**Background**

We import toys and supply two retail chains, which reopen our prices every year. They want a flying camera for beginners aged 14 and over that goes in a coat pocket: a foldable mini quadcopter that sends live pictures to a phone. The handset, phone holder and charger already exist and are not part of this work.

**Goals**

- 100,000 craft a year, at a works cost of US$8 each with battery.
- A flight of 0.09 h (5.4 minutes) in hover per charge, on 3.7 V with a mean draw of 10 W.
- Folded, it fits a space of 70 x 70 x 40 mm. Parts that come off by hand may travel beside it. Ready to fly, it stays within 140 x 140 mm.
- Mass of 45 g at most, ready to fly.
- A live picture of 0.3 megapixels, and it holds its height without the pilot's help.
- The battery is changed without tools.

**Constraints**

- Ready to fly, it must not fold when a rotor is pushed sideways with 2 N.
- When it drifts into a flat wall from any side, the blades must not touch the wall.
- A blocked rotor must lose its power within 0.5 s.
- It will fall 1.5 m onto hard floors and should fly again.
- The charger takes a keyed two-pole plug for blade contacts at 2.54 mm pitch.
- The maker is an injection moulder with hand-assembly benches. Its moulds may carry one side slide at most, and nothing is soldered at the benches.

The designer's answer:

**Where the minutes go**

The flight time sets the battery: 10 W for 0.09 h is 0.9 Wh, or 243 mAh at 3.7 V. A 250 mAh pouch of 29 x 17 x 7.5 mm with its protection circuit covers that, though not the draw I expect in hover, and weighs 7 g. I budget 36 g for the craft and size the hover for 38 g, so each rotor carries 0.093 N.

The cost aim decides the motors. Brushless ones would last longer, but each needs a three-phase drive. A brushed coreless motor, 6 mm across and 15 long, needs one transistor and two leads. It runs at 59,000 rpm unloaded and has 0.9 ohm. At 1.5 A its speed is (3.7 - 1.5 x 0.9) / 3.7 x 59,000 = 37,500 rpm, less friction. I expect 36,000 rpm and 0.155 N from a 36 mm propeller, still to be tested. Four give 0.62 N, which is 1.4 times the weight even at the 45 g limit. Full throttle takes 4 x 1.5 + 0.3 = 6.3 A, and the cell is good for 30 x 0.25 = 7.5 A.

**Getting 36 mm propellers into a pocket**

A rigid frame inside 70 mm would need no pivots. But four discs side by side can then be 35 mm across at most, and a hull 29 mm wide would lie under two fifths of each disc's width. So the arms fold.

Four vertical pivots stand at x ±23.5, y ±20.2. Each arm is 15 mm long and opens to 62° from the long axis, which puts the rotors 61 mm apart lengthwise and 67 mm across. The front arms swing back 120° and the rear arms swing forward, until the pods stand one behind the other at each flank with about 6 mm between them. The rear arms click in at 108°, because at 120° their hubs would run into the front blades. A rear rotor then sits 20 mm ahead of the tail, so a blade of 18 mm radius stays within the hull's length.

**Keeping an arm open**

A push of 2 N at the rotor is 2 x 15 = 30 N mm at the pivot. A friction joint would need 30 / (2 x 0.3 x 2.7) = 19 N of lasting clamp on plastic faces, and plastic relaxes. I use a detent: an acetal plunger in the beam, pressed by a coil spring onto a notched collar round the post. The spring gives 4.7 N/mm x 1.1 mm = 5.2 N in the notch and 8.3 N between notches. I estimate 40 N mm to fold the arm, still to be tested. A stalled motor makes only 2.4 N mm.

The open notch lies 2° beyond the point where the arm meets the lug's wall. There the plunger never bottoms, and keeps pressing the arm on its stop. That takes up the pivot's 0.2 mm of play in flight.

The pivot screw must not pinch the arm. It draws the upper shell down onto the top of the lower shell's post, which leaves a 4.4 mm window for a 4.2 mm beam.

**A hollow arm with a motor in it**

The arm has to hold a motor, a plunger, a spring and two leads. Moulded in one piece, it would need slides to core the beam. I split it at the same height as the hull, z 17, so everything drops in from above and both halves draw straight. A peg locates them. A strap on the upper half snaps 0.28 mm under a barb on the pod.

The can stands on a ledge between four crush ribs, each with 0.1 mm of interference, and the cap closes 0.25 mm above it. The leads leave below, turn in the foot, climb a duct on the pod's inner side and pass round the post above the cam. Folding winds them further round the post, so a loop in the hull holds slack.

**Walls and fingers**

A closed ring at the guard's radius of 28.1 mm would cut into the hull, whose side at that height comes within about 21 mm of the rotor. The guard is therefore an arc on three spokes. A wall across the nose or tail meets it 62° off the arm's line, and one along the side 28° off. The arc reaches 64° to both sides, so one mould serves all four corners. Guards and propellers are PP, which bends where ABS would crack. The guard clips round the motor cap and hooks under the strap's bar, so it can't tip into the blades.

**The battery as a drawer**

A hatch with a loose pouch behind it leaves a soft cell in the user's fingers. I put the cell in a hard case that slides in from the tail and plugs itself in with the charger's connector. The lid carries a sprung leaf with two barbs, which catch 0.6 mm behind the top of the bay's mouth. A finger presses the tab while the thumb draws the case by ribs underneath. Case and lid are both ABS, so they weld by ultrasound.

**Shells that draw straight**

At 100,000 a year all the plastic is moulded. Both shells, the arms, the pack and the bezel are ABS, with walls near 1.1 mm. The arm windows open at the seam, so they cost no slides. Six lips hold the pack off the board, and the mould reaches their undersides through openings in the belly. Only the bezel needs a slide, for the gap behind its face.

The flight board is FR4, 0.8 mm thick, and lies over the pack on two pegs and two screws. It carries the barometer for height hold, under open-cell foam. The Wi-Fi module gives off 0.7 W, so it stands on 2 mm of foam tape over six vents, and the controller switches it off after 2 minutes without flight.

**Nine plugs and no solder**

Motors, lamps, the Wi-Fi module and the cell arrive with leads and plugs. Each arm is built first. Lamps, Wi-Fi module and the bezel with its camera go into the lower shell, then the arms onto their posts, then the board with its two screws and nine plugs. The upper shell and four pivot screws close the hull. Propellers, guards and battery follow. For service, the same four screws free any arm, and its motor unplugs.

**Check against the brief**

- Flight time: missed on the estimate. I expect 2.9 A in hover, and 0.25 / 2.9 = 0.086 h to an empty cell. The cell must hold more than 2.9 x 0.09 = 0.261 Ah; how much more has to be worked out with the craft's new weight. Its larger pack needs a larger bay, for which the folded height leaves 40 - 33 = 7 mm.
- Draw: missed on the same estimate, 2.9 x 3.7 = 10.7 W against 10 W. Weight beyond the 38 g of that estimate will raise it, so I ask the buyer: may the draw pass 10 W if the flight lasts its 5.4 minutes? Supply of 3.7 V: met.
- Folded: met with the guards off and the blades turned lengthwise by hand, 62 x 62 x 33 mm against 70 x 70 x 40, the width taken over the rear blades. Nothing locks the blades there.
- Open: met, 119 x 124 mm over the guards against 140 x 140.
- Mass: met on the budget, 36 g against 45 g.
- Picture: met by the 0.3-megapixel module. Height hold: to be tested.
- Battery change and charger plug: met, by a latch that a finger presses and a keyed two-pole plug at 2.54 mm pitch.
- Push of 2 N: to be tested; the estimate is 40 / 15 = 2.7 N.
- Walls: met at rest, where the rod stands 10.8 mm beyond the blade tips on every side. How far it gives in a bump is to be tested.
- Blocked rotor: missed at low throttle. The controller is set to cut all motors once one has stayed over 2 A for 0.1 s. A blocked motor draws 3.7 / 0.9 = 4.1 A times its throttle, so below 2 / 4.1 = 49% throttle it keeps its power. The limit must become 2 A times the throttle, which isn't in the model yet; a turning motor draws about 1.5 A times it at most. The cut within 0.5 s is then to be tested.
- Fall of 1.5 m, 0.036 x 9.81 x 1.5 = 0.53 J: to be tested.
- One slide, no bench solder: met.
- US$8: not costed. Parts, moulding and bench time have to be priced before release. Brushed motors, one guard for all corners, one plunger for both hands and nearly slide-free moulds serve it.

Some weak spots remain. The guards must come off before folding, and the front arms fold first. The guard's rod lies below most of the blade, so it stops walls, not fingers from above. The box and the leaflet must therefore warn users to keep fingers, hair and eyes away from turning rotors. The hazard stays open, and I ask the buyer: is a warning enough for beginners, or must the guard get bars over the blades? Four rotors blocked at once may pull about 10 A for a moment, above the cell's steady rating but within its burst rating. A worn cell means a new pack, since the case is welded.

**Before release**

The model that follows still has the 250 mAh cell, a bay to suit and the fixed 2 A limit. These hold up its release, as do the costing and the buyer's answers on the draw and the blades. The larger cell, pack and bay may together add 45 - 36 = 9 g.

design.py (build123d, millimetres) builds the pieces and their assembly, and ends with product, the parts list, where each made piece names the folder of its shop programs. Part 1 of 2:

FILE: design.py
"""Folding mini camera quadcopter. The nose points to -x; the craft stands on its four motor pods."""
import functools
import math

from build123d import *


# ---- Axes
PIVOT_X, PIVOT_Y = 23.5, 20.2
ARM_LENGTH, ARM_ANGLE, FOLD = 15.0, 62, 120
REAR_STOWED = 108  # a rear arm clicks in here, where the front blade lies between its hub and the hull
SEAM = 17.0  # height of the joint between the shells, and between the halves of an arm
WALL, THIN, DRAFT, PLAY, CLEAR, LEAD_IN = 1.1, 1.0, 0.6, 0.1, 0.15, 0.3
CRUSH, CRUSH_ANGLE = 0.1, 70  # crush ribs: interference a side, and the angle of their edge

# ---- Hull: the plan from nose to tail, as (x, half width)
NOSE, NOSE_CORNER, CHEEK, CHEEK_ROUND = (-30.1, 0), (-29.9, 7.7), (-25.5, 13.0), (-22.4, 14.2)
FLANK_FRONT, FLANK_REAR, TAIL_ROUND, TAIL_CORNER, TAIL = (-19.0, 14.6), (16.0, 14.6), (22.2, 13.4), (27.0, 9.5), (28.8, 0)
CHEEK_MIDDLE = (-27.7, 10.35)
# toward the belly the nose loses its corners: where its corner, the cheek's middle, the cheek and its round go
BOWL = {NOSE_CORNER: (-28.7, 7.4), CHEEK_MIDDLE: (-27.2, 10.05), CHEEK: (-25.1, 12.2), CHEEK_ROUND: (-22.2, 13.85)}
HULL_TOP, FLANK_DRAFT = 34.5, 0.8
# x, crown height, inner crease (y, z), outer crease (y, z), shoulder height
ROOF = [(-33, 24.7, 5.9, 24.4, 7.3, 23.2, 23.1), (-26, 27.9, 6.9, 27.2, 8.9, 25.2, 24.9), (-19, 30.5, 8.1, 29.5, 10.7, 26.4, 26.1),
        (-12, 32.1, 8.7, 31.2, 11.7, 27.6, 27.0), (-5, 32.7, 8.6, 32.1, 11.5, 28.7, 27.8), (2, 32.3, 8.3, 31.7, 10.9, 29.2, 28.2),
        (9, 31.3, 8.0, 30.7, 10.3, 28.7, 27.9), (16, 29.8, 7.7, 29.2, 9.8, 27.6, 27.0), (23, 28.3, 7.5, 27.6, 9.3, 26.1, 25.6),
        (30, 26.5, 7.2, 25.7, 9.0, 24.3, 23.8)]
RIDGE_STEP, RIDGE_RUN, SHOULDER_BLEND, BROW_BLEND = 0.45, 0.35, 0.7, 0.4
BELLY, FLOOR = 8.3, 9.3
# height, how far the tray is drawn in at the flanks, the nose and the tail, and how far it has become a bowl
TRAY = [(SEAM, 0, 0, 0, 0), (14.6, 0.1, 0.3, 0.1, 0.5), (12.3, 0.3, 1.0, 0.2, 0.9), (10.3, 0.9, 2.2, 0.3, 1), (8.9, 2.0, 3.8, 0.5, 1), (BELLY, 3.3, 5.4, 0.7, 1)]
TRAY_ROOM = [(17.5, 1.05, 1.1, 1.1, 0), (14.8, 1.15, 1.4, 1.2, 0.5), (12.6, 1.35, 2.1, 1.3, 0.9), (10.8, 1.85, 3.2, 1.4, 1), (9.7, 2.75, 4.6, 1.6, 1), (FLOOR, 3.8, 5.8, 1.8, 1)]

# ---- Nose: the oval face looks down by FACE_TILT
FACE_X, FACE_Z, FACE_TILT, FACE_W, FACE_H, FACE_FULL = -31.5, 16.7, 14, 14.8, 11.8, 2.3
FACE_T = 1.1  # a rim thick enough to fill
# x at the seam, tilt, half width, height, fullness
HOOD = [(-30.35, FACE_TILT, 7.45, 5.7, FACE_FULL), (-29.9, 8, 7.7, 7.4, 2.8), (-29.1, 7, 8.3, 11.0, 4.0)]
CHIN = [(-30.35, FACE_TILT, 7.45, -6.2, FACE_FULL), (-29.5, FACE_TILT, 8.2, -6.6, FACE_FULL), (-27.5, FACE_TILT, 9.0, -7.3, FACE_FULL)]
RECESS_D, RECESS_DEPTH, DIAL_D, DIAL_RISE, DIAL_PITS, PIT_D, LENS_RING_D, LENS_HOLE_D = 8.3, 0.8, 7.0, 0.25, 8, 1.1, 2.9, 1.4
NECK_W, NECK_H, NECK_DEPTH = 11.0, 10.0, 3.2
EAR_SPAN, EAR_FROM, EAR_LOW, EAR_HIGH = 12.8, 2.15, -2.0, -0.65
CAMERA, CAMERA_T, CAMERA_SEAT, CAMERA_WALL, BARREL_D, BARREL_SEAT = 6.0, 2.4, 3.7, 1.2, 4.6, 1.95

# ---- Lugs, fold pivots and lamps
LUG_ANGLE, LUG_R, LUG_DEPTH, LUG_FLAT, LUG_LENGTH, LUG_WALL, LUG_BLEND = 59, 4.75, 4.9, 1.1, 10.5, 1.05, 0.55
BEAM_W, BEAM_HALF, EYE_R = 6.2, 2.1, 3.6  # with walls thick enough to fill
EYE_OPEN, EYE_WALL_END = 60, 210  # between these angles the upper eye is open toward the hull, for the leads
WINDOW_HALF = BEAM_HALF + PLAY
POST_D, POST_PLAY, POST_SEAT_D, POST_PILOT = 3.0, 0.2, 4.8, 0.4
SCREW_D, SCREW_L, SCREW_HEAD_D, SCREW_HEAD_H, PILOT_D, PILOT_DEPTH, CLEAR_D = 1.4, 5.0, 2.7, 1.16, 1.1, 4.8, 1.6
SCREW_SEAT, COUNTERBORE_D = SEAM + LUG_DEPTH - 1.25, 3.1
LAMP_IN, LAMP_D, LAMP_L, LAMP_FLANGE_D, LAMP_FLANGE_T, LAMP_LEG, LAMP_PITCH = 8.4, 3.0, 4.2, 3.8, 0.9, 1.2, 2.54
LAMP_COLLAR_D, LAMP_MOUTH, LAMP_SEAT = 5.2, 10.6, 14.6

# ---- Fold detent: a sprung plunger in the beam rides on a notched cam round the post
CAM_D, CAM_TOP, CAM_SEAT_D, CAM_DRAFT = 4.8, SEAM + 0.45, 6.0, 0.01  # the cam is this share larger at its foot and smaller at its top
NOTCH_SEAT, NOTCH_PAST = 2.35, 2  # where the nose's centre bottoms in a notch; degrees by which a notch lies beyond its stop
HOLD_FLANK, HOLD_CREST, STOW_FLANK, STOW_CREST = 31, 0.4, 26, 1.2  # slope and crest radius of the flanks that resist folding and opening
DETENT_Y, DETENT_W, DETENT_L, DETENT_NOSE_R, DETENT_TAPER = 0.4, 2.0, 2.2, 0.7, 55
DETENT_EAR_L, DETENT_EAR_H, DETENT_OUT, DETENT_IN = 0.9, 0.4, 0.25, 0.85  # the ear keeps the plunger in a loose arm, and ends its travel
SPRING_D, SPRING_WIRE, SPRING_COILS, SPRING_FREE, SPRING_L = 2.0, 0.35, 7, 5.7, 4.6  # 4.7 N/mm: 5.2 N in a notch, 8.3 N between them
LEAD_WAY_W = 0.6  # beside the spring, behind a wall

# ---- Button and tail
BUTTON_X, BUTTON_R, BUTTON_TOP, BUTTON_ROOT, TONGUE_W, SLOT_W = -1.6, 3.7, 32.8, 6.1, 5.3, 0.75
BUTTON_DISH_R, BUTTON_SIGN_R, RELIEF = 2.7, 1.8, 0.2
TONGUE_T, PIN_D, PIN_GAP, BUTTON_SWING = 0.9, 2.1, 0.3, 4.1
DIMPLE, DIMPLE_D = (-0.9, 12.5, 28.4), 0.9
NOTCH_X, NOTCH_W, TAB_W, TAB_GAP, TAB_PROUD, TAB_ROUND = 23.7, 10.8, 10.0, 1.4, 0.3, 0.7
ARROW_L, ARROW_W = 2.0, 3.8
TAB_CORE = 7.5  # depth of the hollow in the tab

# ---- Pods
POD_R, CAP_R, CAP_TOP, CAP_HOLE_D, DUCT_W, DUCT_OUT, POD_ROUND = 4.2, 4.3, 22.0, 4.4, 5.0, 5.2, 0.65
POD_SLOT_W, POD_SLOT_TOP, POD_SLOT_FLOOR, CAP_WINDOW_TOP = 1.7, 7.6, 2.85, 20.2
STRAP_W, STRAP_KNEE, STRAP_TOP, STRAP_CATCH = 5.8, 17.8, 20.4, 0.28
STRAP_IN, STRAP_OUT, STRAP_LOW = 4.25, 5.25, 13.6  # thick enough to fill and long enough to spring
STRAP_ROOM = 0.2  # between the pod's barb and the strap's bar, which rises as it springs
MOTOR_D, MOTOR_L, MOTOR_SEAT, SHAFT_D, SHAFT_OUT = 6.0, 15.0, 5.7, 0.8, 5.0  # coreless 0615 can
CAN_T, SLEEVE_D, BUSH_D, BUSH_L, MAGNET_D, COIL_D, COIL_T, BRUSH_CAP_T = 0.3, 2.0, 1.5, 1.8, 4.2, 5.1, 0.3, 1.0
FOOT_BORE_D, FOOT_HOLE_D, END_ROOM, WIRE_WAY_W = 3.6, 2.0, 0.25, 2.8
GRIP_L, GRIP_ANGLES = 9.0, (50, 146, -146, -50)
PEG_D, PEG_L, PEG_AT, PEG_TIGHT = 1.2, 1.0, (10.3, 1.8), 0.03

# ---- Propellers: radius, leading and trailing edge from the span line, height of the span line, pitch angle
HUB_D, HUB_TOP, HUB_WAIST, HUB_FOOT, HUB_FOOT_D, PROP_R = 3.5, 26.7, 23.7, 22.4, 2.6, 18.0
BLADE = [(1.0, 1.0, -1.2, 25.2, 40), (4.0, 1.5, -2.2, 25.1, 34), (7.0, 2.1, -3.0, 25.1, 28), (10.0, 2.6, -3.5, 25.1, 23),
         (12.7, 3.0, -3.8, 25.1, 19), (15.5, 3.2, -3.8, 25.2, 16), (18.5, 3.2, -3.6, 25.3, 14)]
BLADE_T, BLADE_EDGE, BLADE_CAMBER = 0.75, 0.5, 0.3  # thick enough to fill
HUB_BORE_D, HUB_VENT_D = 0.75, 0.5
HUB_BORE_LIMITS = (-0.03, 0.03)  # tight on the shaft at both limits
SHAFT_END = MOTOR_SEAT + MOTOR_L + SHAFT_OUT

# ---- Guards
GUARD_R, GUARD_Z, GUARD_SPAN, GUARD_CORNER, ROD_D, SPOKE_D = 28.1, 23.3, 69, 2.2, 1.35, 1.25
SPOKE_Z, SPOKE_FLAT, SPOKE_RISE, SPOKE_KNEE = 17.4, 11.5, 25.6, 2.0
CLIP_T, CLIP_TOP, CLIP_LOW, CLIP_WRAP, CLIP_FRONT_W, BRIDGE_T, BRIDGE_TOP = 0.9, 21.7, 16.6, 122, 3.8, 1.2, 18.3
HOOK_W, PIP_D, PIP_AT = 3.0, 0.9, 9.5
CLIP_PRELOAD, CLIP_BARB, BARB_BACK, HOOK_REACH = 0.15, 0.45, 40, 0.85  # 3.3 N/mm at each barb; about 7 N pull a guard off

# ---- Battery pack, its bay and the boards
CELL_L, CELL_W, CELL_T, CELL_X, TERRACE_L, TERRACE_T = 29.0, 17.0, 7.5, -10.6, 5.0, 3.3  # 751727 pouch, 2 longer with its protection circuit
PACK_W, PACK_FRONT, PACK_LOW, PACK_WALL, LID_T = 19.8, -12.0, FLOOR, 1.05, 1.15  # the room is 17.5 x 29.7 at its floor, for a pouch 0.5 over size
BULKHEAD_X = CELL_X + CELL_L + 0.5
PACK_RIM = PACK_LOW + THIN + CELL_T + 0.6  # with room for the pouch to swell
PACK_TOP = PACK_RIM + LID_T
DIRECTOR_H, DIRECTOR_W = 0.3, 0.4  # energy director for the lid's weld
BAY_W, BAY_TOP, RAIL_H = PACK_W + 0.4, PACK_TOP + 0.2, 3.0
FENCE_FRONT, FENCE_BACK = -17.0, 23.3  # walls that keep the leads out of the bay
LIP_W, LIP_REACH, LIP_BACK_X, LIP_Z = 1.4, 1.0, 21.8, PACK_TOP + 0.3  # lips that keep the pack off the board
LATCH_ROOT, LATCH_W, LATCH_SLIT, LATCH_BARB_W, LATCH_CATCH, LATCH_RAMP = 15.0, 14.0, 0.7, 1.5, 0.6, 25
LATCH_SWING, LATCH_ROOM = 5, (0.5, 1.3)  # degrees; how far the bulkhead and the rear wall stand below the leaf
LATCH_PLAY = 0.3  # between the barbs' backs and the tail's wall, with the pack home
THUMB_X, THUMB_W, GRIP_RIB_W, GRIP_RIB_XS = 17.5, 13.0, 9.0, (22.0, 24.4, 26.8)
BOARD_Z, BOARD_T, BOARD_L, BOARD_W, BOARD_CORNER = 21.3, 0.8, 46.0, 21.8, 1.5
BOARD_WING_L, BOARD_WING_W, BOARD_WING_ROUND = 18.6, 26.4, 0.8  # the wider middle, which lies on the posts
BOARD_POST_X, BOARD_POST_Y, BOARD_POST_D, BOARD_PEG_D = 7.0, 11.6, 2.9, 1.3
SWITCH, SWITCH_H, PLUNGER_D, PLUNGER_H, SWITCH_TRAVEL = 4.5, 3.0, 2.4, 0.8, 0.25  # 4.5 mm tactile switch
WIFI_X, WIFI_L, WIFI_W, WIFI_T, TAPE, TAPE_T = -19.0, 11.5, 19.0, 0.8, 7.0, 2.0
VENT_X, VENT_W, VENTS = -18.0, 1.0, ((4.5, 9.0), (6.5, 9.0), (8.5, 6.0))  # each slot's y and length
# sockets and their plugs: width, depth, height, pitch of the poles
LINK_SOCKET, LAMP_SOCKET, MOTOR_SOCKET = (6.6, 4.3, 1.4, 1.2), (4.2, 4.3, 1.4, 1.2), (6.6, 5.0, 2.4, 2.2)  # JST ACH with 4 and 2 poles, Hirose DF61
SOCKET_WALL, SOCKET_Y, MOTOR_SOCKET_X, LAMP_SOCKET_X, LINK_X = 0.6, 10.0, 14.2, 20.4, -22.2
POWER_W, POWER_H, POWER_IN, POWER_GAP, POWER_X, POWER_PITCH, BLADE_CONTACT = 5.6, 3.0, 2.8, 1.0, -16.0, 2.54, (0.6, 1.6)  # keyed 2-pole blade connector
BARO_AT, BARO_H, FOAM, FOAM_T, PAD_CORNER = (-8.2, -6.8), 0.95, 5.0, 3.0, 0.6
LEAD_D, CELL_LEAD_D, FLEX_T, ANTENNA_AT = 0.5, 1.0, 0.2, (8.6, -5.8)

BOTTOM = (Align.CENTER, Align.CENTER, Align.MIN)
FROM_X = (Align.MIN, Align.CENTER)
FACE = Plane((FACE_X, 0, FACE_Z), (0, 1, 0), (math.cos(math.radians(FACE_TILT)), 0, math.sin(math.radians(FACE_TILT))))
ON_LUG = Location((PIVOT_X, PIVOT_Y, 0), LUG_ANGLE)
ON_ARM = Location((PIVOT_X, PIVOT_Y, 0), ARM_ANGLE)
ON_POD, AT_LAMP = Pos(ARM_LENGTH, 0, 0), Pos(-LAMP_IN, 0, 0)
BOARD_TOP, POWER_Z, WIFI_Z = BOARD_Z + BOARD_T, PACK_RIM - PLAY - POWER_H / 2, FLOOR + TAPE_T
BOARD_SCREWS = [(-BOARD_POST_X, BOARD_POST_Y), (BOARD_POST_X, -BOARD_POST_Y)]
BOARD_PEGS = [(x, -y) for x, y in BOARD_SCREWS]
LIPS = BOARD_SCREWS + BOARD_PEGS + [(LIP_BACK_X, way * BOARD_POST_Y) for way in (1, -1)]
# With the arm on its open stop the nose still stands on the flank, and presses the arm against that stop.
NOTCH_CENTRE = Vector(NOTCH_SEAT, DETENT_Y).rotate(Axis.Z, -NOTCH_PAST)
DETENT_X = NOTCH_CENTRE.X + (DETENT_Y - NOTCH_CENTRE.Y) * math.tan(math.radians(HOLD_FLANK + NOTCH_PAST))
SPRING_X = DETENT_X + DETENT_L


def polar(r, degrees):
    return r * math.cos(math.radians(degrees)), r * math.sin(math.radians(degrees))


def level(z):
    return Plane.XY.offset(z)


def downward(z):
    return Plane((0, 0, z), (1, 0, 0), (0, 0, -1))


def block(x0, x1, y0, y1, z0, z1):
    return Solid.make_box(x1 - x0, y1 - y0, z1 - z0, Plane((x0, y0, z0)))


def turned(*outline):
    """A body of revolution about z, from its (radius, height) corners."""
    with BuildPart() as part:
        with BuildSketch(Plane.XZ):
            Polygon(*outline, align=None)
        revolve(axis=Axis.Z)
    return part.part


def crush_ribs(grip_d, angles, lead_in, end):
    """Knife-edged ribs along a bore, which stand CRUSH into a shaft of this diameter. They run out at the height lead_in, where the shaft enters."""
    tip, foot, full = grip_d / 2 - CRUSH, grip_d / 2 + LEAD_IN, lead_in + math.copysign(THIN, end - lead_in)
    half = (foot - tip) * math.tan(math.radians(CRUSH_ANGLE / 2))
    with BuildPart() as rib:
        for z, back in ((lead_in, LEAD_IN), (full, 0), (end, 0)):
            with BuildSketch(level(z)):
                Polygon((tip + back, 0), (foot + back, -half), (foot + back, half), align=None)
        loft(ruled=True)
    return [rib.part.rotate(Axis.Z, angle) for angle in angles]


def at_corners(shape, place=ON_LUG, front=None):
    """A feature of the right rear corner, at all four corners of the hull; front, if those differ."""
    right = [shape.moved(place), (front or shape).moved(place).mirror(Plane.YZ)]
    return right + [s.mirror(Plane.XZ) for s in right]


def other_hand(piece):
    with BuildPart() as part:
        add(piece)
        mirror(about=Plane.XZ, mode=Mode.REPLACE)
    return part.part


# ---------------------------------------------------------------- the hull's skin
def plan(z, side=0.0, nose=0.0, tail=0.0, bowl=0.0):
    """The hull's outline at height z, drawn in at the flanks, the nose and the tail."""
    def at(p, way):
        p = [u + bowl * (v - u) for u, v in zip(p, BOWL.get(p, p))]
        return Vector(p[0] * (1 + nose / NOSE[0] if p[0] < 0 else 1 - tail / TAIL[0]), way * p[1] * (1 - side / FLANK_REAR[1]), z)
    runs = [(NOSE_CORNER, CHEEK_MIDDLE, CHEEK) if bowl else (NOSE_CORNER, CHEEK), (CHEEK, CHEEK_ROUND, FLANK_FRONT), (FLANK_FRONT, FLANK_REAR), (FLANK_REAR, TAIL_ROUND, TAIL_CORNER)]
    runs = ([[at(p, 1) for p in run] for run in runs] + [[at(TAIL_CORNER, 1), at(TAIL, 1), at(TAIL_CORNER, -1)]]
            + [[at(p, -1) for p in run[::-1]] for run in runs[::-1]] + [[at(NOSE_CORNER, -1), at(NOSE, 1), at(NOSE_CORNER, 1)]])
    return Wire([Edge.make_line(*run) if len(run) == 2 else Edge.make_three_point_arc(*run) for run in runs])


def flanks(wall=0.0, low=SEAM):
    lean = math.tan(math.radians(FLANK_DRAFT))
    return Solid.make_loft([plan(z, *[wall + (z - SEAM) * lean] * 3) for z in (low, HULL_TOP)], ruled=True)


def shoulders():
    """All that lies under the sloping strips beside the roof's ridges."""
    sections = []
    for x, _, y_in, _, y_out, z_out, shoulder in ROOF:
        slope, outside = (z_out - shoulder) / (FLANK_REAR[1] - y_out), FLANK_REAR[1] + 1
        half = [(y_in - 2, z_out + slope * (y_out - y_in + 2)), (outside, shoulder - slope), (outside, BELLY)]
        sections.append(Wire.make_polygon([(x, y, z) for y, z in half] + [(x, -y, z) for y, z in half[::-1]]))
    return Solid.make_loft(sections)


def roof(wall=0.0):
    """All that lies under the ridged middle of the roof, or under the whole of its inside."""
    sections = []
    for x, crown, y_in, z_in, y_out, z_out, shoulder in ROOF:
        if wall:
            edge = (FLANK_REAR[1] + 1, shoulder - (z_out - shoulder) / (FLANK_REAR[1] - y_out) - 1.05 * wall)
            half = [(y_in - 0.45 * wall, z_in - 1.1 * wall), (y_out - 0.6 * wall, z_out - 1.05 * wall), edge]
        else:
            edge = (y_out + 2 * RIDGE_RUN, z_out - 2 * RIDGE_STEP)
            half = [(y_in, z_in), (y_in + RIDGE_RUN, z_in - RIDGE_STEP), (y_out - RIDGE_RUN, z_out + RIDGE_STEP), edge]
        half.append((edge[0], BELLY))
        line = [Vector(x, y, z) for y, z in half] + [Vector(x, -y, z) for y, z in half[::-1]]
        crown_arc = Edge.make_three_point_arc(line[-1], (x, 0, crown - 1.08 * wall), line[0])
        sections.append(Wire([crown_arc, *(Edge.make_line(a, b) for a, b in zip(line, line[1:]))]))
    return Solid.make_loft(sections)


def canopy_room(wall=WALL):
    return flanks(wall, SEAM - 1) & roof(wall)


def arch(half_width, height, full):
    """Half of a full oval, from one end of its width over its top to the other."""
    turns = [k * math.pi / 12 for k in range(13)]
    radii = [(abs(math.cos(t)) ** full + math.sin(t) ** full) ** (-1 / full) if 0 < k < 12 else 1 for k, t in enumerate(turns)]
    points = [Vector(half_width * r * math.cos(t), height * r * math.sin(t)) for r, t in zip(radii, turns)]
    return Edge.make_spline(points, [Vector(0, height), Vector(0, -height)], parameters=list(range(13)))


def snout(rows):
    """The flare from the oval face back into the hull, above or below the seam."""
    sections = []
    for x, tilt, half_width, height, full in rows:
        lean = Plane((x, 0, SEAM), (0, 1, 0), (polar(1, tilt)[0], 0, polar(1, tilt)[1]))
        sections.append(lean * Wire([arch(half_width, height, full), Edge.make_line((-half_width, 0), (half_width, 0))]))
    return Solid.make_loft(sections).fuse(Solid.extrude(Face(sections[-1]), (WALL, 0, 0)))


def tray(rows):
    return Solid.make_loft([plan(*row) for row in rows])


def lug(way, wall=0.0):
    """A domed lug above (1) or below (-1) the seam, or the room in it. It points along +x from the hull."""
    r, top, rim = LUG_R - wall, way * (LUG_DEPTH - wall), way * (WINDOW_HALF - wall / 4)
    with BuildPart() as part:
        with BuildSketch(Plane.YZ.shift_origin((0, 0, SEAM))) as half:
            with BuildLine():
                shoulder = (r - (abs(rim) + wall) * math.tan(math.radians(FLANK_DRAFT)), rim)
                Polyline((LUG_FLAT, top), (0, top), (0, -way * wall), (r, -way * wall), shoulder)
                TangentArc((LUG_FLAT, top), shoulder, tangent=(1, 0))
            make_face()
        extrude(amount=LUG_LENGTH - wall / 2, dir=(-1, 0, 0))
        mirror(about=Plane.XZ)
        revolve(half.sketch.mirror(Plane.XZ), Axis.Z, 180)
    return part.part


def off_seam(edge):
    return abs((edge @ 0.5).Z - SEAM) > 0.01


def lug_window(half=WINDOW_HALF, further=0.0, wider=0.0):
    """What the beam sweeps about the pivot between its two stops, and the room in which its eye turns."""
    reach, side = LUG_R + 3.2 + further, BEAM_W / 2 + 0.02 + wider
    with BuildPart() as part:
        with BuildSketch(level(SEAM)):
            Polygon((0, -side), (reach, -side), (reach, reach / 2), (reach / 2, reach),
                    Vector(reach, side).rotate(Axis.Z, FOLD), Vector(0, side).rotate(Axis.Z, FOLD), align=None)
            Circle(EYE_R + CLEAR)
        extrude(amount=half, both=True)
    return part.part


def neck_way(play=PLAY, ahead=0.0):
    with BuildPart() as part:
        with BuildSketch(FACE.offset(-ahead)):
            Ellipse(NECK_W / 2 + play, NECK_H / 2 + play)
        extrude(amount=ahead + NECK_DEPTH + 1.35 + play)
    return part.part


def button_slot():
    with BuildSketch() as slot:
        with Locations((BUTTON_X, 0)):
            Circle(BUTTON_R + SLOT_W)
            Rectangle(2 * BUTTON_R, TONGUE_W + SLOT_W, align=FROM_X, mode=Mode.SUBTRACT)
        with Locations(*[((BUTTON_X + BUTTON_ROOT) / 2, way * (TONGUE_W + SLOT_W) / 2) for way in (1, -1)]):
            SlotCenterToCenter(BUTTON_ROOT - BUTTON_X, SLOT_W)
        with Locations((BUTTON_X, 0)):
            Circle(BUTTON_R, mode=Mode.SUBTRACT)
    return slot.sketch


def screw_pilot():
    """The cored hole that a 1.4 mm thread-forming screw bites into, below z = 0."""
    r = PILOT_D / 2
    return turned((0, 0), (0, -PILOT_DEPTH), (r - 0.03, -PILOT_DEPTH), (r + 0.02, -LEAD_IN), (r + 0.15, 0))


def detent_cam(stowed):
    """The collar round a post, with a vee notch for the open arm and another at this angle for the folded one."""
    flanks = [(Vector(NOTCH_SEAT, DETENT_Y) - Vector(polar(DETENT_NOSE_R, -slope)), Vector(polar(CAM_D, math.copysign(90, slope) - slope))) for slope in (HOLD_FLANK, -STOW_FLANK)]
    (touch, way), (other, other_way) = flanks
    apex = touch + way * ((other - touch).cross(other_way).Z / way.cross(other_way).Z)
    with BuildSketch() as section:
        add(Face(Wire.make_circle(CAM_D / 2)).rotate(Axis.Z, -90))
        for angle in (-NOTCH_PAST, stowed):
            Polygon(apex, apex + other_way, apex + way, rotation=angle, align=None, mode=Mode.SUBTRACT)
            for (_, along), crest in zip(flanks, (HOLD_CREST, STOW_CREST)):
                fillet(section.vertices().sort_by_distance((apex + along.normalized()).rotate(Axis.Z, angle))[0], crest)
    with BuildPart() as cam:
        for z, size in ((SEAM - WINDOW_HALF, 1 + CAM_DRAFT), (CAM_TOP, 1 - CAM_DRAFT)):
            with BuildSketch(level(z)):
                add(section.sketch.scale(size, about=(0, 0, 0)))
        loft(ruled=True)
        chamfer(cam.faces().sort_by(Axis.Z)[-1].edges(), LEAD_IN)
    return cam.part


def lip_window(x, y):
    """The way by which the mould reaches a lip from the belly."""
    side = math.copysign(1, y)
    with BuildPart() as part:
        for z, wider, deeper in ((BELLY - PLAY, 0.6, CLEAR), (LIP_Z, PLAY, 0)):
            with BuildSketch(level(z)):
                inside, outside = BAY_W / 2 - LIP_REACH - wider, BAY_W / 2 + deeper
                with Locations((x, side * (inside + outside) / 2)):
                    Rectangle(LIP_W + 2 * wider, outside - inside)
        loft()
    return part.part


# ---------------------------------------------------------------- shells and bezel
@functools.cache
def make_upper_shell():
    boss_face, pin_tip = SEAM + WINDOW_HALF, BOARD_TOP + SWITCH_H + PLUNGER_H + PIN_GAP
    with BuildPart() as spine:
        add(flanks())
        add(snout(HOOD))
        add(roof(), mode=Mode.INTERSECT)
        fillet(spine.faces().sort_by(Axis.Z)[-1].edges().sort_by(SortBy.LENGTH)[:2], BROW_BLEND)
    with BuildPart() as shell:
        add(flanks())
        add(shoulders(), mode=Mode.INTERSECT)
        fillet(shell.edges(Select.NEW), SHOULDER_BLEND)
        add(spine.part)
        add(at_corners(lug(1)))
        fillet(shell.edges(Select.NEW).filter_by(off_seam), LUG_BLEND)
        add(canopy_room(), mode=Mode.SUBTRACT)
        add(at_corners(lug(1, LUG_WALL)), mode=Mode.SUBTRACT)
        add(at_corners(lug_window(), ON_ARM), mode=Mode.SUBTRACT)
        # pivot bosses: a pilot for the post below, a counterbore for the screw above
        add(at_corners(Solid.make_cylinder(POST_SEAT_D / 2, LUG_DEPTH - WINDOW_HALF - 0.7, level(boss_face))))
        pilot_r, pilot_top = POST_D / 2 + PLAY / 2, boss_face + POST_PILOT
        add(at_corners(turned((0, SEAM), (pilot_r, SEAM), (pilot_r, pilot_top), (CLEAR_D / 2, pilot_top), (CLEAR_D / 2, SCREW_SEAT), (COUNTERBORE_D / 2, SCREW_SEAT),
                              (COUNTERBORE_D / 2, SEAM + LUG_DEPTH + 0.5), (0, SEAM + LUG_DEPTH + 0.5))), mode=Mode.SUBTRACT)
        add(neck_way(), mode=Mode.SUBTRACT)
        # tail: notch for the pack's tab, and the bay's mouth, behind whose top edge the latch catches
        add(block(NOTCH_X, TAIL[0] + 1, -NOTCH_W / 2, NOTCH_W / 2, SEAM, HULL_TOP), mode=Mode.SUBTRACT)
        add(block(NOTCH_X, TAIL[0] + 1, -BAY_W / 2, BAY_W / 2, SEAM, BAY_TOP), mode=Mode.SUBTRACT)
        # button: its tongue thinned from beneath, pad with its dish and power sign, the slot that frees it, the pin beneath
        add(roof(TONGUE_T) & block(BUTTON_X + BUTTON_R - 0.2, BUTTON_ROOT + 0.5, -(TONGUE_W + SLOT_W) / 2, (TONGUE_W + SLOT_W) / 2, SEAM, HULL_TOP), mode=Mode.SUBTRACT)
        with Locations((BUTTON_X, 0, 0)):
            add(turned((0, pin_tip), (PIN_D / 2 - 0.1, pin_tip), (PIN_D / 2, BUTTON_TOP - 1.0), (BUTTON_R - 0.2, BUTTON_TOP - 1.0), (BUTTON_R - 0.2, BUTTON_TOP - RELIEF),
                       (BUTTON_R - 0.4, BUTTON_TOP), (0, BUTTON_TOP)))
        with BuildSketch(level(BUTTON_TOP).shift_origin((BUTTON_X, 0, BUTTON_TOP))):
            Circle(BUTTON_DISH_R)
            Circle(BUTTON_SIGN_R, mode=Mode.SUBTRACT)
            Circle(BUTTON_SIGN_R - 0.5)
            with Locations((-BUTTON_SIGN_R, 0)):
                Rectangle(1.6, 1.4)
            with Locations((-BUTTON_SIGN_R + 0.6, 0)):
                Rectangle(1.8, 0.5, mode=Mode.SUBTRACT)
        extrude(amount=-RELIEF, mode=Mode.SUBTRACT)
        with BuildSketch(level(HULL_TOP)):
            add(button_slot())
        extrude(amount=-6, mode=Mode.SUBTRACT)
        with Locations(*[(DIMPLE[0], way * DIMPLE[1], DIMPLE[2] - RELIEF / 2) for way in (1, -1)]):
            Cylinder(DIMPLE_D / 2, 1, align=BOTTOM, mode=Mode.SUBTRACT)
    return shell.part


@functools.cache
def make_lower_shell():
    seat, post_top, post_r, lamp_r = SEAM - WINDOW_HALF, SEAM + WINDOW_HALF + POST_PILOT, POST_D / 2, LAMP_D / 2
    at_lamp, collar_r = ON_LUG * AT_LAMP, LAMP_COLLAR_D / 2
    collar = turned((0, BELLY), (collar_r + 0.07, BELLY), (collar_r - 0.02, LAMP_SEAT), (0, LAMP_SEAT))
    collars = at_corners(collar, at_lamp)
    with BuildPart() as shell:
        add(tray(TRAY))
        add(snout(CHIN))
        add(at_corners(lug(-1)))
        fillet(shell.edges(Select.NEW).filter_by(off_seam), LUG_BLEND)
        add(tray(TRAY_ROOM) - collars, mode=Mode.SUBTRACT)
        add(at_corners(lug(-1, LUG_WALL) - AT_LAMP * collar), mode=Mode.SUBTRACT)
        add(at_corners(lug_window(), ON_ARM), mode=Mode.SUBTRACT)
        # pivot posts with their detent cams
        root = SEAM - LUG_DEPTH + 0.7
        add(at_corners(turned((0, root), (POST_SEAT_D / 2, root), (CAM_SEAT_D / 2 + 0.03, root + 0.5), (CAM_SEAT_D / 2, seat), (post_r + 0.05, seat),
                              (post_r, post_top - 0.2), (post_r - 0.2, post_top), (0, post_top))))
        add(at_corners(detent_cam(REAR_STOWED), ON_ARM, front=detent_cam(FOLD + NOTCH_PAST)))
        add(at_corners(Pos(0, 0, post_top) * screw_pilot()), mode=Mode.SUBTRACT)
        # lamp collars
        add(at_corners(turned((0, LAMP_MOUTH), (collar_r - 0.05, LAMP_MOUTH), (collar_r + 0.05, LAMP_SEAT - 1), (0, LAMP_SEAT - 1)), at_lamp))
        add(at_corners(turned((0, BELLY - 1), (lamp_r + CLEAR, BELLY - 1), (lamp_r + PLAY, LAMP_SEAT - 2), (lamp_r + PLAY, LAMP_SEAT - LEAD_IN), (lamp_r + 0.2, LAMP_SEAT),
                              (LAMP_FLANGE_D / 2 + 0.2, LAMP_SEAT), (LAMP_FLANGE_D / 2 + 0.2, SEAM - 1), (0, SEAM - 1)), at_lamp), mode=Mode.SUBTRACT)
        # seat of the bezel's neck and ears
        add(neck_way(), mode=Mode.SUBTRACT)
        add(FACE * block(-EAR_SPAN / 2 - CLEAR, EAR_SPAN / 2 + CLEAR, EAR_LOW - CLEAR, 2, EAR_FROM - CLEAR, NECK_DEPTH + 1.1), mode=Mode.SUBTRACT)
        # battery bay: its mouth, a notch in the floor for the thumb, rails and stops, and fences up to the board beside the leads
        add(block(BULKHEAD_X, TAIL[0] + 1, -BAY_W / 2, BAY_W / 2, FLOOR, SEAM), mode=Mode.SUBTRACT)
        with BuildSketch(level(BELLY - 1)), Locations((THUMB_X, 0)):
            RectangleRounded(TAIL[0], THUMB_W, 4, align=FROM_X)
        extrude(amount=3, mode=Mode.SUBTRACT)
        with BuildSketch(level(FLOOR + RAIL_H)):
            with Locations((-BOARD_POST_X, BAY_W / 2)):
                Rectangle(2 * BOARD_POST_X, THIN, align=(Align.MIN, Align.MIN))
            with Locations((PACK_FRONT - THIN, BAY_W / 2 + LEAD_IN)):
                Rectangle(THIN, 1.6, align=(Align.MIN, Align.MAX))
            mirror(about=Plane.XZ)
        extrude(amount=-RAIL_H - 0.4)
        with BuildSketch(downward(BOARD_Z)):
            for x0, x1 in ((FENCE_FRONT, THIN - BOARD_POST_X), (BOARD_POST_X - THIN, FENCE_BACK)):
                with Locations((x0, BAY_W / 2)):
                    Rectangle(x1 - x0, THIN, align=(Align.MIN, Align.MIN))
            mirror(about=Plane.XZ)
        extrude(amount=BOARD_Z - FLOOR + 0.2, taper=-DRAFT)
        # board posts, each tied to the wall by a web that also locates the upper shell
        for x, y in BOARD_SCREWS + BOARD_PEGS:
            with Locations((x, y, FLOOR)):
                Cone(BOARD_POST_D / 2 + 0.13, BOARD_POST_D / 2, BOARD_Z - FLOOR, align=BOTTOM)
            with BuildSketch(Plane.YZ.offset(x)):
                wall, lip = FLANK_REAR[1] - 0.7, FLANK_REAR[1] - WALL - CLEAR
                web = [(BOARD_POST_Y, FLOOR), (wall - 1.1, FLOOR + 0.5), (wall, FLOOR + 3), (wall, SEAM), (lip, SEAM), (lip, SEAM + 0.9), (lip - 0.4, SEAM + 1.4), (BOARD_POST_Y, SEAM + 1.4)]
                Polygon(*[(math.copysign(u, y), z) for u, z in web], align=None)
            outline = extrude(amount=THIN, both=True, mode=Mode.PRIVATE)
            with BuildSketch(level(FLOOR)), Locations((x, y)):
                Rectangle(THIN + PLAY, 2 * BOARD_POST_Y)
            add(outline & extrude(amount=BOARD_Z - FLOOR, taper=DRAFT, mode=Mode.PRIVATE))
        # lips over the pack
        for x, y in LIPS:
            add(lip_window(x, y), mode=Mode.SUBTRACT)
            with BuildSketch(Plane((x, math.copysign(BAY_W / 2 - LIP_REACH, y), LIP_Z), (1, 0, 0), (0, -1, 0))):
                Polygon((-LIP_W / 2, 0), (LIP_W / 2 - LEAD_IN, 0), (LIP_W / 2, LEAD_IN), (LIP_W / 2, WALL), (-LIP_W / 2, WALL), align=None)
            extrude(amount=LIP_REACH + LEAD_IN, dir=(0, math.copysign(1, y), 0))
        with Locations(*[(x, y, BOARD_Z) for x, y in BOARD_PEGS]):
            add(turned((0, 0), (BOARD_PEG_D / 2, 0), (BOARD_PEG_D / 2, BOARD_T), (BOARD_PEG_D / 2 - 0.2, BOARD_T + 0.4), (0, BOARD_T + 0.4)))
        with Locations(*[(x, y, BOARD_Z) for x, y in BOARD_SCREWS]):
            add(screw_pilot(), mode=Mode.SUBTRACT)
        # vents under the Wi-Fi module, whose warm air leaves by the lugs' windows and the tail
        with BuildSketch(level(BELLY - 1)):
            for y, length in VENTS:
                with Locations((VENT_X, y), (VENT_X, -y)):
                    SlotOverall(length, VENT_W)
        extrude(amount=3, mode=Mode.SUBTRACT)
    return shell.part


@functools.cache
def make_bezel():
    """Built face down: z runs into the hull."""
    with BuildPart() as bezel:
        with BuildSketch():
            with BuildLine():
                add([arch(FACE_W / 2, way * FACE_H / 2, FACE_FULL) for way in (1, -1)])
            make_face()
        extrude(amount=FACE_T)
        with BuildSketch(level(FACE_T)):
            Ellipse(NECK_W / 2, NECK_H / 2)
        with BuildSketch(level(NECK_DEPTH)):
            Ellipse(NECK_W / 2 - 0.03, NECK_H / 2 - 0.03)
        loft()
        add(block(-EAR_SPAN / 2, EAR_SPAN / 2, EAR_LOW, EAR_HIGH, EAR_FROM, NECK_DEPTH))
        for z, drawn_in in ((NECK_DEPTH, 0), (CAMERA_SEAT + CAMERA_T - LEAD_IN, 0.04)):  # camera pocket
            with BuildSketch(level(z)):
                side = CAMERA + 2 * (CAMERA_WALL - drawn_in)
                RectangleRounded(side, side, 2 - drawn_in)
        loft()
        with BuildSketch(level(CAMERA_SEAT)):
            Rectangle(CAMERA + 2 * PLAY, CAMERA + 2 * PLAY)
        extrude(amount=CAMERA_T, mode=Mode.SUBTRACT)
        chamfer(bezel.faces().sort_by(Axis.Z)[-1].inner_wires()[0].edges(), LEAD_IN - PLAY)
        # recess with its notched dial and lens ring
        Cylinder(RECESS_D / 2, RECESS_DEPTH, align=BOTTOM, mode=Mode.SUBTRACT)
        with BuildSketch(level(RECESS_DEPTH)):
            Circle(DIAL_D / 2)
            with PolarLocations(DIAL_D / 2 - 0.2, DIAL_PITS, 180 / DIAL_PITS):
                Circle(PIT_D / 2, mode=Mode.SUBTRACT)
        extrude(amount=-DIAL_RISE)
        with Locations((0, 0, PLAY)):
            Cone(LENS_RING_D / 2 - 0.2, LENS_RING_D / 2, RECESS_DEPTH - DIAL_RISE - PLAY, align=BOTTOM)
        add(turned((0, 0), (LENS_HOLE_D / 2 + 0.35, 0), (LENS_HOLE_D / 2, RECESS_DEPTH), (LENS_HOLE_D / 2, BARREL_SEAT), (BARREL_D / 2 + CLEAR, BARREL_SEAT),
                   (BARREL_D / 2 + CLEAR, CAMERA_SEAT), (0, CAMERA_SEAT)), mode=Mode.SUBTRACT)
    return bezel.part


# ---------------------------------------------------------------- arms: the pivot at the origin, the pod along +x; hand A folds toward +y
def pod_section(r):
    """The pod's tube, with the duct for the motor leads on its inner side."""
    with BuildSketch() as section:
        with Locations((ARM_LENGTH, 0)):
            Rectangle(2 * DUCT_OUT, DUCT_W, align=(Align.MAX, Align.CENTER))
            Circle(DUCT_OUT + PLAY, mode=Mode.INTERSECT)
            fillet(section.vertices().filter_by_position(Axis.X, 0, ARM_LENGTH - 1).filter_by(lambda v: abs(v.Y) > 1), 0.7)
            Circle(r)
        fillet(section.vertices().filter_by(lambda v: abs(math.hypot(v.X - ARM_LENGTH, v.Y) - r) < 1e-4 and abs(abs(v.Y) - DUCT_W / 2) < 1e-4), 0.6)
    return section.sketch


def beam_section():
    with BuildSketch() as section:
        Circle(EYE_R)
        Rectangle(ARM_LENGTH - MOTOR_D / 2, BEAM_W, align=FROM_X)
    return section.sketch


def beam_room():
    """In both halves of the beam: the trough for the detent's plunger and spring, with a slot for its ear, and beside it the way of the leads."""
    half, outer, duct = DETENT_W / 2 + PLAY, THIN - BEAM_W / 2, ARM_LENGTH - DUCT_OUT + THIN
    inner = outer + LEAD_WAY_W
    with BuildSketch() as room:
        with Locations((0, DETENT_Y)):
            Rectangle(SPRING_X + SPRING_L, 2 * half, align=FROM_X)
        with Locations((SPRING_X - DETENT_EAR_L - DETENT_OUT, DETENT_Y)):
            Rectangle(DETENT_OUT + DETENT_EAR_L + DETENT_IN, half + DETENT_EAR_H, align=(Align.MIN, Align.MIN))
        Polygon((0, inner), (0, outer), (duct - 0.4, outer), (duct + 0.7, -WIRE_WAY_W / 2), (duct + 2, -WIRE_WAY_W / 2), (duct + 2, 0.3), (duct - 0.2, 0.3), (duct - 1.2, inner), align=None)
    return room.sketch


def wire_duct(plane, depth):
    with BuildPart() as duct:
        with BuildSketch(plane), Locations(ON_POD):
            RectangleRounded(DUCT_OUT - THIN, WIRE_WAY_W - 0.1, 0.4, align=(Align.MAX, Align.CENTER))
        extrude(amount=depth, taper=DRAFT)
    return duct.part


def motor_bore():
    """The can is gripped by four crush ribs, and stands on a ledge that also backs its rear cap; its leads turn in the foot below."""
    r = MOTOR_D / 2
    with BuildPart() as bore:
        add(turned((0, 0), (FOOT_HOLE_D / 2, 0), (FOOT_HOLE_D / 2, THIN), (FOOT_BORE_D / 2 - PLAY / 2, THIN), (FOOT_BORE_D / 2, MOTOR_SEAT), (r + PLAY / 2, MOTOR_SEAT), (r + CLEAR, SEAM - LEAD_IN), (r + LEAD_IN, SEAM), (0, SEAM)))
        add(crush_ribs(MOTOR_D, GRIP_ANGLES, MOTOR_SEAT + GRIP_L, MOTOR_SEAT), mode=Mode.SUBTRACT)
    return ON_POD * bore.part


@functools.cache
def make_lower_arm_a():
    bore_r = (CAM_D + POST_PLAY) / 2
    with BuildPart() as arm:
        with BuildSketch(downward(SEAM)):
            add(pod_section(POD_R))
        extrude(amount=SEAM, taper=DRAFT)
        fillet(arm.faces().sort_by(Axis.Z)[0].edges(), POD_ROUND)
        with BuildSketch(level(SEAM)):
            add(beam_section())
        extrude(amount=-BEAM_HALF)
        with BuildSketch(level(SEAM)):
            add(beam_room())
        extrude(amount=THIN - BEAM_HALF, mode=Mode.SUBTRACT)
        eye = SEAM - BEAM_HALF
        add(turned((0, eye), (bore_r + 0.2, eye), (bore_r, eye + 0.2), (bore_r, SEAM), (0, SEAM)), mode=Mode.SUBTRACT)
        add(motor_bore(), mode=Mode.SUBTRACT)
        add(wire_duct(downward(SEAM), SEAM - THIN), mode=Mode.SUBTRACT)
        # three grooves in the foot, which open into the bore above the ledge
        with BuildSketch(Plane.YZ.offset(POD_SLOT_FLOOR)) as groove:
            Trapezoid(POD_SLOT_W + PLAY, POD_SLOT_TOP, 90 - DRAFT, align=(Align.CENTER, Align.MIN))
            fillet(groove.vertices().group_by(Axis.Y)[-1], 0.5)
        cutter = extrude(amount=POD_R, mode=Mode.PRIVATE)
        with Locations(ON_POD), PolarLocations(0, 3):
            add(cutter, mode=Mode.SUBTRACT)
        # barb, under which the bar of the cap's strap clicks in
        foot, tip, under = ARM_LENGTH + POD_R - 0.7, ARM_LENGTH + STRAP_IN + STRAP_CATCH, STRAP_LOW + THIN + STRAP_ROOM
        with BuildSketch(Plane.XZ):
            Polygon((foot, under), (tip, under), (tip, under + 0.9), (tip - 0.45, SEAM), (foot, SEAM), align=None)
        extrude(amount=STRAP_W / 2 - THIN - CLEAR, both=True)
        with Locations((*PEG_AT, SEAM)):
            hole_r = (PEG_D - PEG_TIGHT) / 2
            add(turned((0, 0), (0, -PEG_L - CLEAR), (hole_r, -PEG_L - CLEAR), (hole_r, -PLAY), (hole_r + PLAY, 0)), mode=Mode.SUBTRACT)
    return arm.part

@functools.cache
def make_upper_arm_a():
    motor_r, motor_top = MOTOR_D / 2, MOTOR_SEAT + MOTOR_L + END_ROOM
    with BuildPart() as arm:
        with BuildSketch(level(SEAM)):
            add(pod_section(CAP_R))
        extrude(amount=CAP_TOP - SEAM)
        draft(arm.faces().sort_by(Axis.Z)[1:-1], level(SEAM), DRAFT)
        fillet(arm.faces().sort_by(Axis.Z)[-1].edges(), POD_ROUND)
        with BuildSketch(level(SEAM)):
            add(beam_section())
        extrude(amount=BEAM_HALF)
        with BuildSketch(level(SEAM)):  # the leads pass round the post above its cam, on the outside of the fold
            add(beam_room())
            Circle(EYE_R - THIN)
            Rectangle(EYE_R - THIN + LEAD_IN, BEAM_W / 2 - THIN, align=(Align.MIN, Align.MAX))
            Polygon((0, 0), *[polar(2 * EYE_R, angle) for angle in (EYE_OPEN, (EYE_OPEN + EYE_WALL_END) / 2, EYE_WALL_END)], align=None)
        extrude(amount=BEAM_HALF - THIN, mode=Mode.SUBTRACT)
        with BuildSketch(level(SEAM)):
            Circle((POST_D + POST_PLAY) / 2)
        extrude(amount=BEAM_HALF, mode=Mode.SUBTRACT)
        # strap: a bent strip that springs from its top end, and snaps under the barb on the pod
        with BuildSketch(Plane.XZ.shift_origin((ARM_LENGTH, 0, 0))):
            Polygon((STRAP_IN, STRAP_LOW + 0.2), (STRAP_IN + 0.2, STRAP_LOW), (STRAP_OUT, STRAP_LOW), (STRAP_OUT, STRAP_KNEE), (motor_r + 0.1, STRAP_TOP),
                    (motor_r + 0.1, STRAP_TOP - 1.3), (STRAP_IN, STRAP_KNEE - 0.2), align=None)
        strap = extrude(amount=STRAP_W / 2, both=True, mode=Mode.PRIVATE)
        with BuildSketch(level(STRAP_LOW)), Locations(ON_POD):
            RectangleRounded(2 * STRAP_OUT, STRAP_W, 0.6)
        rounded = extrude(amount=STRAP_TOP - STRAP_LOW, mode=Mode.PRIVATE)
        add((strap & rounded) - block(ARM_LENGTH, ARM_LENGTH + 2 * CAP_R, THIN - STRAP_W / 2, STRAP_W / 2 - THIN, STRAP_LOW + THIN, CAP_TOP))
        with Locations(ON_POD):
            add(turned((0, SEAM), (motor_r + LEAD_IN, SEAM), (motor_r + CLEAR, SEAM + LEAD_IN), (motor_r + PLAY, motor_top), (CAP_HOLE_D / 2, motor_top), (CAP_HOLE_D / 2, CAP_TOP), (0, CAP_TOP)), mode=Mode.SUBTRACT)
        add(wire_duct(level(SEAM), motor_top - SEAM - 0.2), mode=Mode.SUBTRACT)
        # side windows, which take the guard's barbs
        add(block(ARM_LENGTH - POD_SLOT_W / 2, ARM_LENGTH + POD_SLOT_W / 2, -CAP_R - 1, CAP_R + 1, SEAM, CAP_WINDOW_TOP), mode=Mode.SUBTRACT)
        with Locations((*PEG_AT, SEAM)):
            add(turned((0, 0), (0, -PEG_L), (PEG_D / 2 - 0.15, -PEG_L), (PEG_D / 2, 0.2 - PEG_L), (PEG_D / 2, 0)))
    return arm.part


def make_detent_plunger():
    """The centre of its nose is the origin. Turned over, it serves the other hand."""
    half, (back, side) = DETENT_W / 2, polar(DETENT_NOSE_R, DETENT_TAPER)
    shoulder = (half - side) * math.tan(math.radians(DETENT_TAPER)) - back
    with BuildPart() as plunger:
        with BuildSketch():
            with BuildLine():
                ThreePointArc((-back, side), (-DETENT_NOSE_R, 0), (-back, -side))
                Polyline((-back, -side), (shoulder, -half), (DETENT_L, -half), (DETENT_L, half), (shoulder, half), (-back, side))
            make_face()
            with Locations((DETENT_L, half)):
                Rectangle(DETENT_EAR_L, DETENT_EAR_H, align=(Align.MAX, Align.MIN))
        extrude(amount=half, both=True)
    return plunger.part


def make_detent_spring():
    return tube(SPRING_D - 2 * SPRING_WIRE, SPRING_D, SPRING_L)


def make_lower_arm_b():
    return other_hand(make_lower_arm_a())


def make_upper_arm_b():
    return other_hand(make_upper_arm_a())


# ---------------------------------------------------------------- propellers and guards, about the rotor axis
def blade_sheet(more=0.5, skirt=None):
    """The twisted, cambered sheet that a blade is cut from; with skirt, all that lies between its middle and that height."""
    sections = []
    for r, lead, trail, z, pitch in BLADE:
        slope, steep = math.tan(math.radians(pitch)), 1 / math.cos(math.radians(pitch))
        chord = [(trail - more, 0, BLADE_EDGE), ((lead + trail) / 2, BLADE_CAMBER, BLADE_T), (lead + more, 0, BLADE_EDGE)]
        upper, middle, lower = ([Vector(r, y, z + y * slope + camber + way * steep * t / 2) for y, camber, t in chord] for way in (1, 0, -1))
        if skirt:
            upper, lower = middle, [Vector(p.X, p.Y, skirt) for p in middle]
        under = Edge.make_line(lower[2], lower[0]) if skirt else Edge.make_three_point_arc(*lower[::-1])
        sections.append(Wire([Edge.make_three_point_arc(*upper), Edge.make_line(upper[2], lower[2]), under, Edge.make_line(lower[0], upper[0])]))
    return Solid.make_loft(sections)


@functools.cache
def make_propeller_b():
    """Turns anticlockwise, seen from above."""
    tip = [(PROP_R - 1, BLADE[-1][1] - 0.6), (PROP_R - 0.2, 1.2), (PROP_R, -0.8), (PROP_R - 0.3, -2.5), (PROP_R - 1.2, BLADE[-1][2])]
    with BuildPart() as blade:
        with BuildSketch(level(HUB_FOOT - 1)):
            with BuildLine():
                rim = Spline(*[(r, lead) for r, lead, *_ in BLADE[:-1]], *tip, *[(r, trail) for r, _, trail, *_ in BLADE[-2::-1]])
                Line(rim @ 1, rim @ 0)
            make_face()
        extrude(amount=HUB_TOP - HUB_FOOT + 2, dir=(0, 0, 1))
        add(blade_sheet(), mode=Mode.INTERSECT)
    bore_r = HUB_BORE_D / 2
    with BuildPart() as propeller:
        add(turned((bore_r + 0.25, HUB_FOOT), (HUB_FOOT_D / 2, HUB_FOOT), (HUB_D / 2, HUB_WAIST), (HUB_D / 2, HUB_TOP - 0.15), (HUB_D / 2 - 0.15, HUB_TOP),
                   (SHAFT_D / 2, HUB_TOP), (HUB_VENT_D / 2, SHAFT_END), (bore_r, SHAFT_END), (bore_r, HUB_FOOT + LEAD_IN)))
        with PolarLocations(0, 2):
            add(blade.part)
    return propeller.part


def make_propeller_a():
    """Turns clockwise, seen from above."""
    return other_hand(make_propeller_b())


def spoke_line(start, end):
    """A spoke in the XZ plane: level from the clip, sweeping up, and level again at the rim."""
    run, rise = SPOKE_RISE - SPOKE_FLAT, GUARD_Z - SPOKE_Z
    turn = 2 * math.atan2(rise, run)
    sweep_r = run / math.sin(turn) - SPOKE_KNEE
    foot, top = Vector(SPOKE_FLAT, 0, SPOKE_Z), Vector(SPOKE_RISE, 0, GUARD_Z)
    knee = foot + Vector(sweep_r * math.sin(turn), 0, sweep_r * (1 - math.cos(turn)))
    return [Edge.make_line((start, 0, SPOKE_Z), foot), Edge.make_tangent_arc(foot, (1, 0, 0), knee),
            Edge.make_tangent_arc(knee, (math.cos(turn), 0, math.sin(turn)), top), Edge.make_line(top, (end, 0, GUARD_Z))]


def drafted_slab(width, root, tip):
    """A slab along x, this wide at the height root, which narrows toward the height tip."""
    with BuildPart() as slab:
        with BuildSketch(level(root) if tip > root else downward(root)):
            Rectangle(2 * GUARD_R, width)
        extrude(amount=abs(tip - root), taper=DRAFT)
    return slab.part


@functools.cache
def make_guard():
    inner, grip, strap_x, strap_y = CAP_R + 0.04, CAP_R - CLIP_PRELOAD, STRAP_OUT + PLAY / 2, STRAP_W / 2 + PLAY
    front, far, lean = strap_x + BRIDGE_T, 3 * CAP_R, (CLIP_TOP - CLIP_LOW) * math.tan(math.radians(DRAFT))
    corner_at = math.sqrt((GUARD_R - GUARD_CORNER) ** 2 - GUARD_CORNER ** 2)
    rim_end = GUARD_SPAN - math.degrees(math.atan2(GUARD_CORNER, corner_at))
    side = [e.rotate(Axis.Z, GUARD_SPAN) for e in spoke_line(inner + 0.2, corner_at)]
    side.append(Edge.make_tangent_arc(side[-1] @ 1, side[-1] % 1, (*polar(GUARD_R, rim_end), GUARD_Z)))
    rim = Edge.make_three_point_arc(*[(*polar(GUARD_R, a), GUARD_Z) for a in (rim_end, 0, -rim_end)])
    with BuildPart() as guard:
        # clip: a hood over the strap, and two sprung wings that reach round the cap and stand closer than it is wide
        for z, drawn in ((CLIP_LOW, 0), (CLIP_TOP, lean)):
            with BuildSketch(level(z)):
                RectangleRounded(front - drawn, 2 * (strap_y + CLIP_T + lean / 2 - drawn), 1.6, align=FROM_X)
        loft()
        with BuildSketch(Plane.XZ):
            Polygon((front, STRAP_KNEE - 0.2), (far, CLIP_TOP), (MOTOR_D / 2, CLIP_TOP), align=None)
        extrude(amount=far, both=True, mode=Mode.SUBTRACT)
        for out, way, mode in ((CLIP_T, -1, Mode.ADD), (0, 1, Mode.SUBTRACT)):
            for z, drawn in ((CLIP_LOW, -lean / 2), (CLIP_TOP, lean / 2)):
                with BuildSketch(level(z)):
                    Ellipse(inner + out + way * drawn, grip + out + way * drawn)
            loft(mode=mode)
        with BuildSketch(level(CLIP_LOW)):
            Polygon((0, 0), polar(far, CLIP_WRAP), (-far, 0), polar(far, -CLIP_WRAP), align=None)
        extrude(amount=CLIP_TOP - CLIP_LOW, taper=-DRAFT, mode=Mode.SUBTRACT)
        with BuildSketch(Plane.XZ):  # the hood lies on the strap's sloping legs, which also keep it from going on upside down
            Polygon((0, CLIP_LOW), (strap_x, CLIP_LOW), (strap_x, STRAP_KNEE), (MOTOR_D / 2 + CLEAR, STRAP_TOP), (0, STRAP_TOP), align=None)
        add(extrude(amount=far, both=True, mode=Mode.PRIVATE) & drafted_slab(2 * strap_y + lean, CLIP_LOW, CLIP_TOP), mode=Mode.SUBTRACT)
        with BuildSketch(Plane.XZ):  # the window between the legs
            Polygon((0, CLIP_LOW), (strap_x + lean / 2, CLIP_LOW), (strap_x + lean, BRIDGE_TOP), (far, BRIDGE_TOP), (far, CLIP_TOP), (0, CLIP_TOP), align=None)
        add(extrude(amount=far, both=True, mode=Mode.PRIVATE) & drafted_slab(CLIP_FRONT_W + lean, CLIP_TOP, CLIP_LOW), mode=Mode.SUBTRACT)
        add(Solid.make_cylinder(CAP_R - 0.02, SEAM - CLIP_LOW + PLAY, level(CLIP_LOW)), mode=Mode.SUBTRACT)  # clear of the pod
        with BuildSketch(level(SEAM + PLAY)):  # barbs, which fill the height of the cap's windows
            crest, heel = grip - CLIP_BARB, POD_SLOT_W / 2 - 0.04
            foot = math.sqrt(grip ** 2 - heel ** 2) + 0.02
            toe = heel - (foot - crest) / math.tan(math.radians(BARB_BACK))
            Polygon((-heel, foot), (toe - 0.25, crest), (toe, crest), (heel, foot), (heel, grip + 0.3), (-heel, grip + 0.3), align=None)
            mirror(about=Plane.XZ)
        extrude(amount=CAP_WINDOW_TOP - SEAM - 2 * PLAY, dir=(0, 0, 1))
        with BuildSketch(Plane.XZ):  # tongue, which hooks under the strap's bar so that the guard can't tip
            lip, under = strap_x - HOOK_REACH, STRAP_LOW - PLAY / 2
            Polygon((strap_x + lean / 2, CLIP_LOW), (strap_x - lean / 4, under), (lip + 0.2, under), (lip, under - 0.2), (lip, under - CLIP_T), (strap_x + CLIP_T - 0.3, under - CLIP_T),
                    (strap_x + CLIP_T, under - CLIP_T + 0.3), (front, CLIP_LOW), align=None)
        add(extrude(amount=far, both=True, mode=Mode.PRIVATE) & drafted_slab(HOOK_W, CLIP_LOW, under - CLIP_T))
        # rim with the two outer spokes, then the middle spoke
        for path, d in ((Wire([*side, rim, *(e.mirror(Plane.XZ) for e in side[::-1])]), ROD_D), (Wire(spoke_line(strap_x + 0.3, GUARD_R)), SPOKE_D)):
            with BuildSketch(Plane(path @ 0, z_dir=path % 0)):
                Circle(d / 2)
            sweep(path=path)
        with Locations((0, 0, SPOKE_Z)), PolarLocations(PIP_AT, 3, -GUARD_SPAN, 2 * GUARD_SPAN, endpoint=True):  # ejector pips
            Cylinder(PIP_D / 2, ROD_D / 2 + PLAY / 2, align=BOTTOM)
    return guard.part


def pack_outline(inset=0.0):
    """The pack from above; its rear wall follows the hull's tail."""
    half, front, corner = PACK_W / 2 - inset, PACK_FRONT + inset, TAIL_CORNER[0] - 0.1 - inset
    with BuildSketch() as outline:
        with BuildLine():
            Polyline((corner, half), (front, half), (front, -half), (corner, -half))
            ThreePointArc((corner, -half), (TAIL[0] - 1.1 * inset, 0), (corner, half))
        make_face()
        fillet(outline.vertices().group_by(Axis.X)[0], 1.3 - inset)
    return outline.sketch


@functools.cache
def make_battery_case():
    with BuildPart() as case:
        with BuildSketch(downward(PACK_RIM)):
            add(pack_outline())
        extrude(amount=PACK_RIM - PACK_LOW, taper=DRAFT)
        with BuildSketch(downward(PACK_RIM)):  # the cell's room, and another behind the bulkhead
            add(pack_outline(PACK_WALL))
            with Locations((BULKHEAD_X, 0)):
                Rectangle(PACK_WALL, PACK_W, align=FROM_X, mode=Mode.SUBTRACT)
        extrude(amount=PACK_RIM - PACK_LOW - THIN, taper=DRAFT, mode=Mode.SUBTRACT)
        # room for the latch to be pressed down, and the notch for the plug
        half = LATCH_W / 2 + LEAD_IN
        add([block(x, TAIL[0] + 1, -half, half, PACK_RIM - room, PACK_RIM) for x, room in zip((LATCH_ROOT, NOTCH_X), LATCH_ROOM)], mode=Mode.SUBTRACT)
        add(block(PACK_FRONT - 1, PACK_FRONT + 2, -POWER_W / 2 - PLAY, POWER_W / 2 + PLAY, PACK_RIM - POWER_H - 2 * PLAY, PACK_RIM), mode=Mode.SUBTRACT)
        with BuildSketch(level(PACK_LOW)), Locations(*[(x, 0) for x in GRIP_RIB_XS]):  # ribs by which the thumb draws the pack
            SlotOverall(GRIP_RIB_W, THIN, rotation=90)
        extrude(amount=BELLY - PACK_LOW)
    return case.part


def energy_director():
    """A sharp ridge under the lid along the middle of the case's rim, which the weld melts away."""
    y, x = (PACK_W - PACK_WALL) / 2, PACK_FRONT + PACK_WALL / 2
    with BuildPart() as ridge:
        for start, end in (((x + THIN, y), (TAIL_CORNER[0] - THIN, y)), ((x, POWER_W / 2 + 0.5), (x, y - THIN))):
            run = Vector(end) - Vector(start)
            with BuildSketch(Plane((*start, PACK_RIM), Vector(0, 0, 1).cross(run), run)):
                Polygon((-DIRECTOR_W / 2, 0), (0, -DIRECTOR_H), (DIRECTOR_W / 2, 0), align=None)
            extrude(amount=run.length, dir=run)
        mirror(about=Plane.XZ)
    return ridge.part
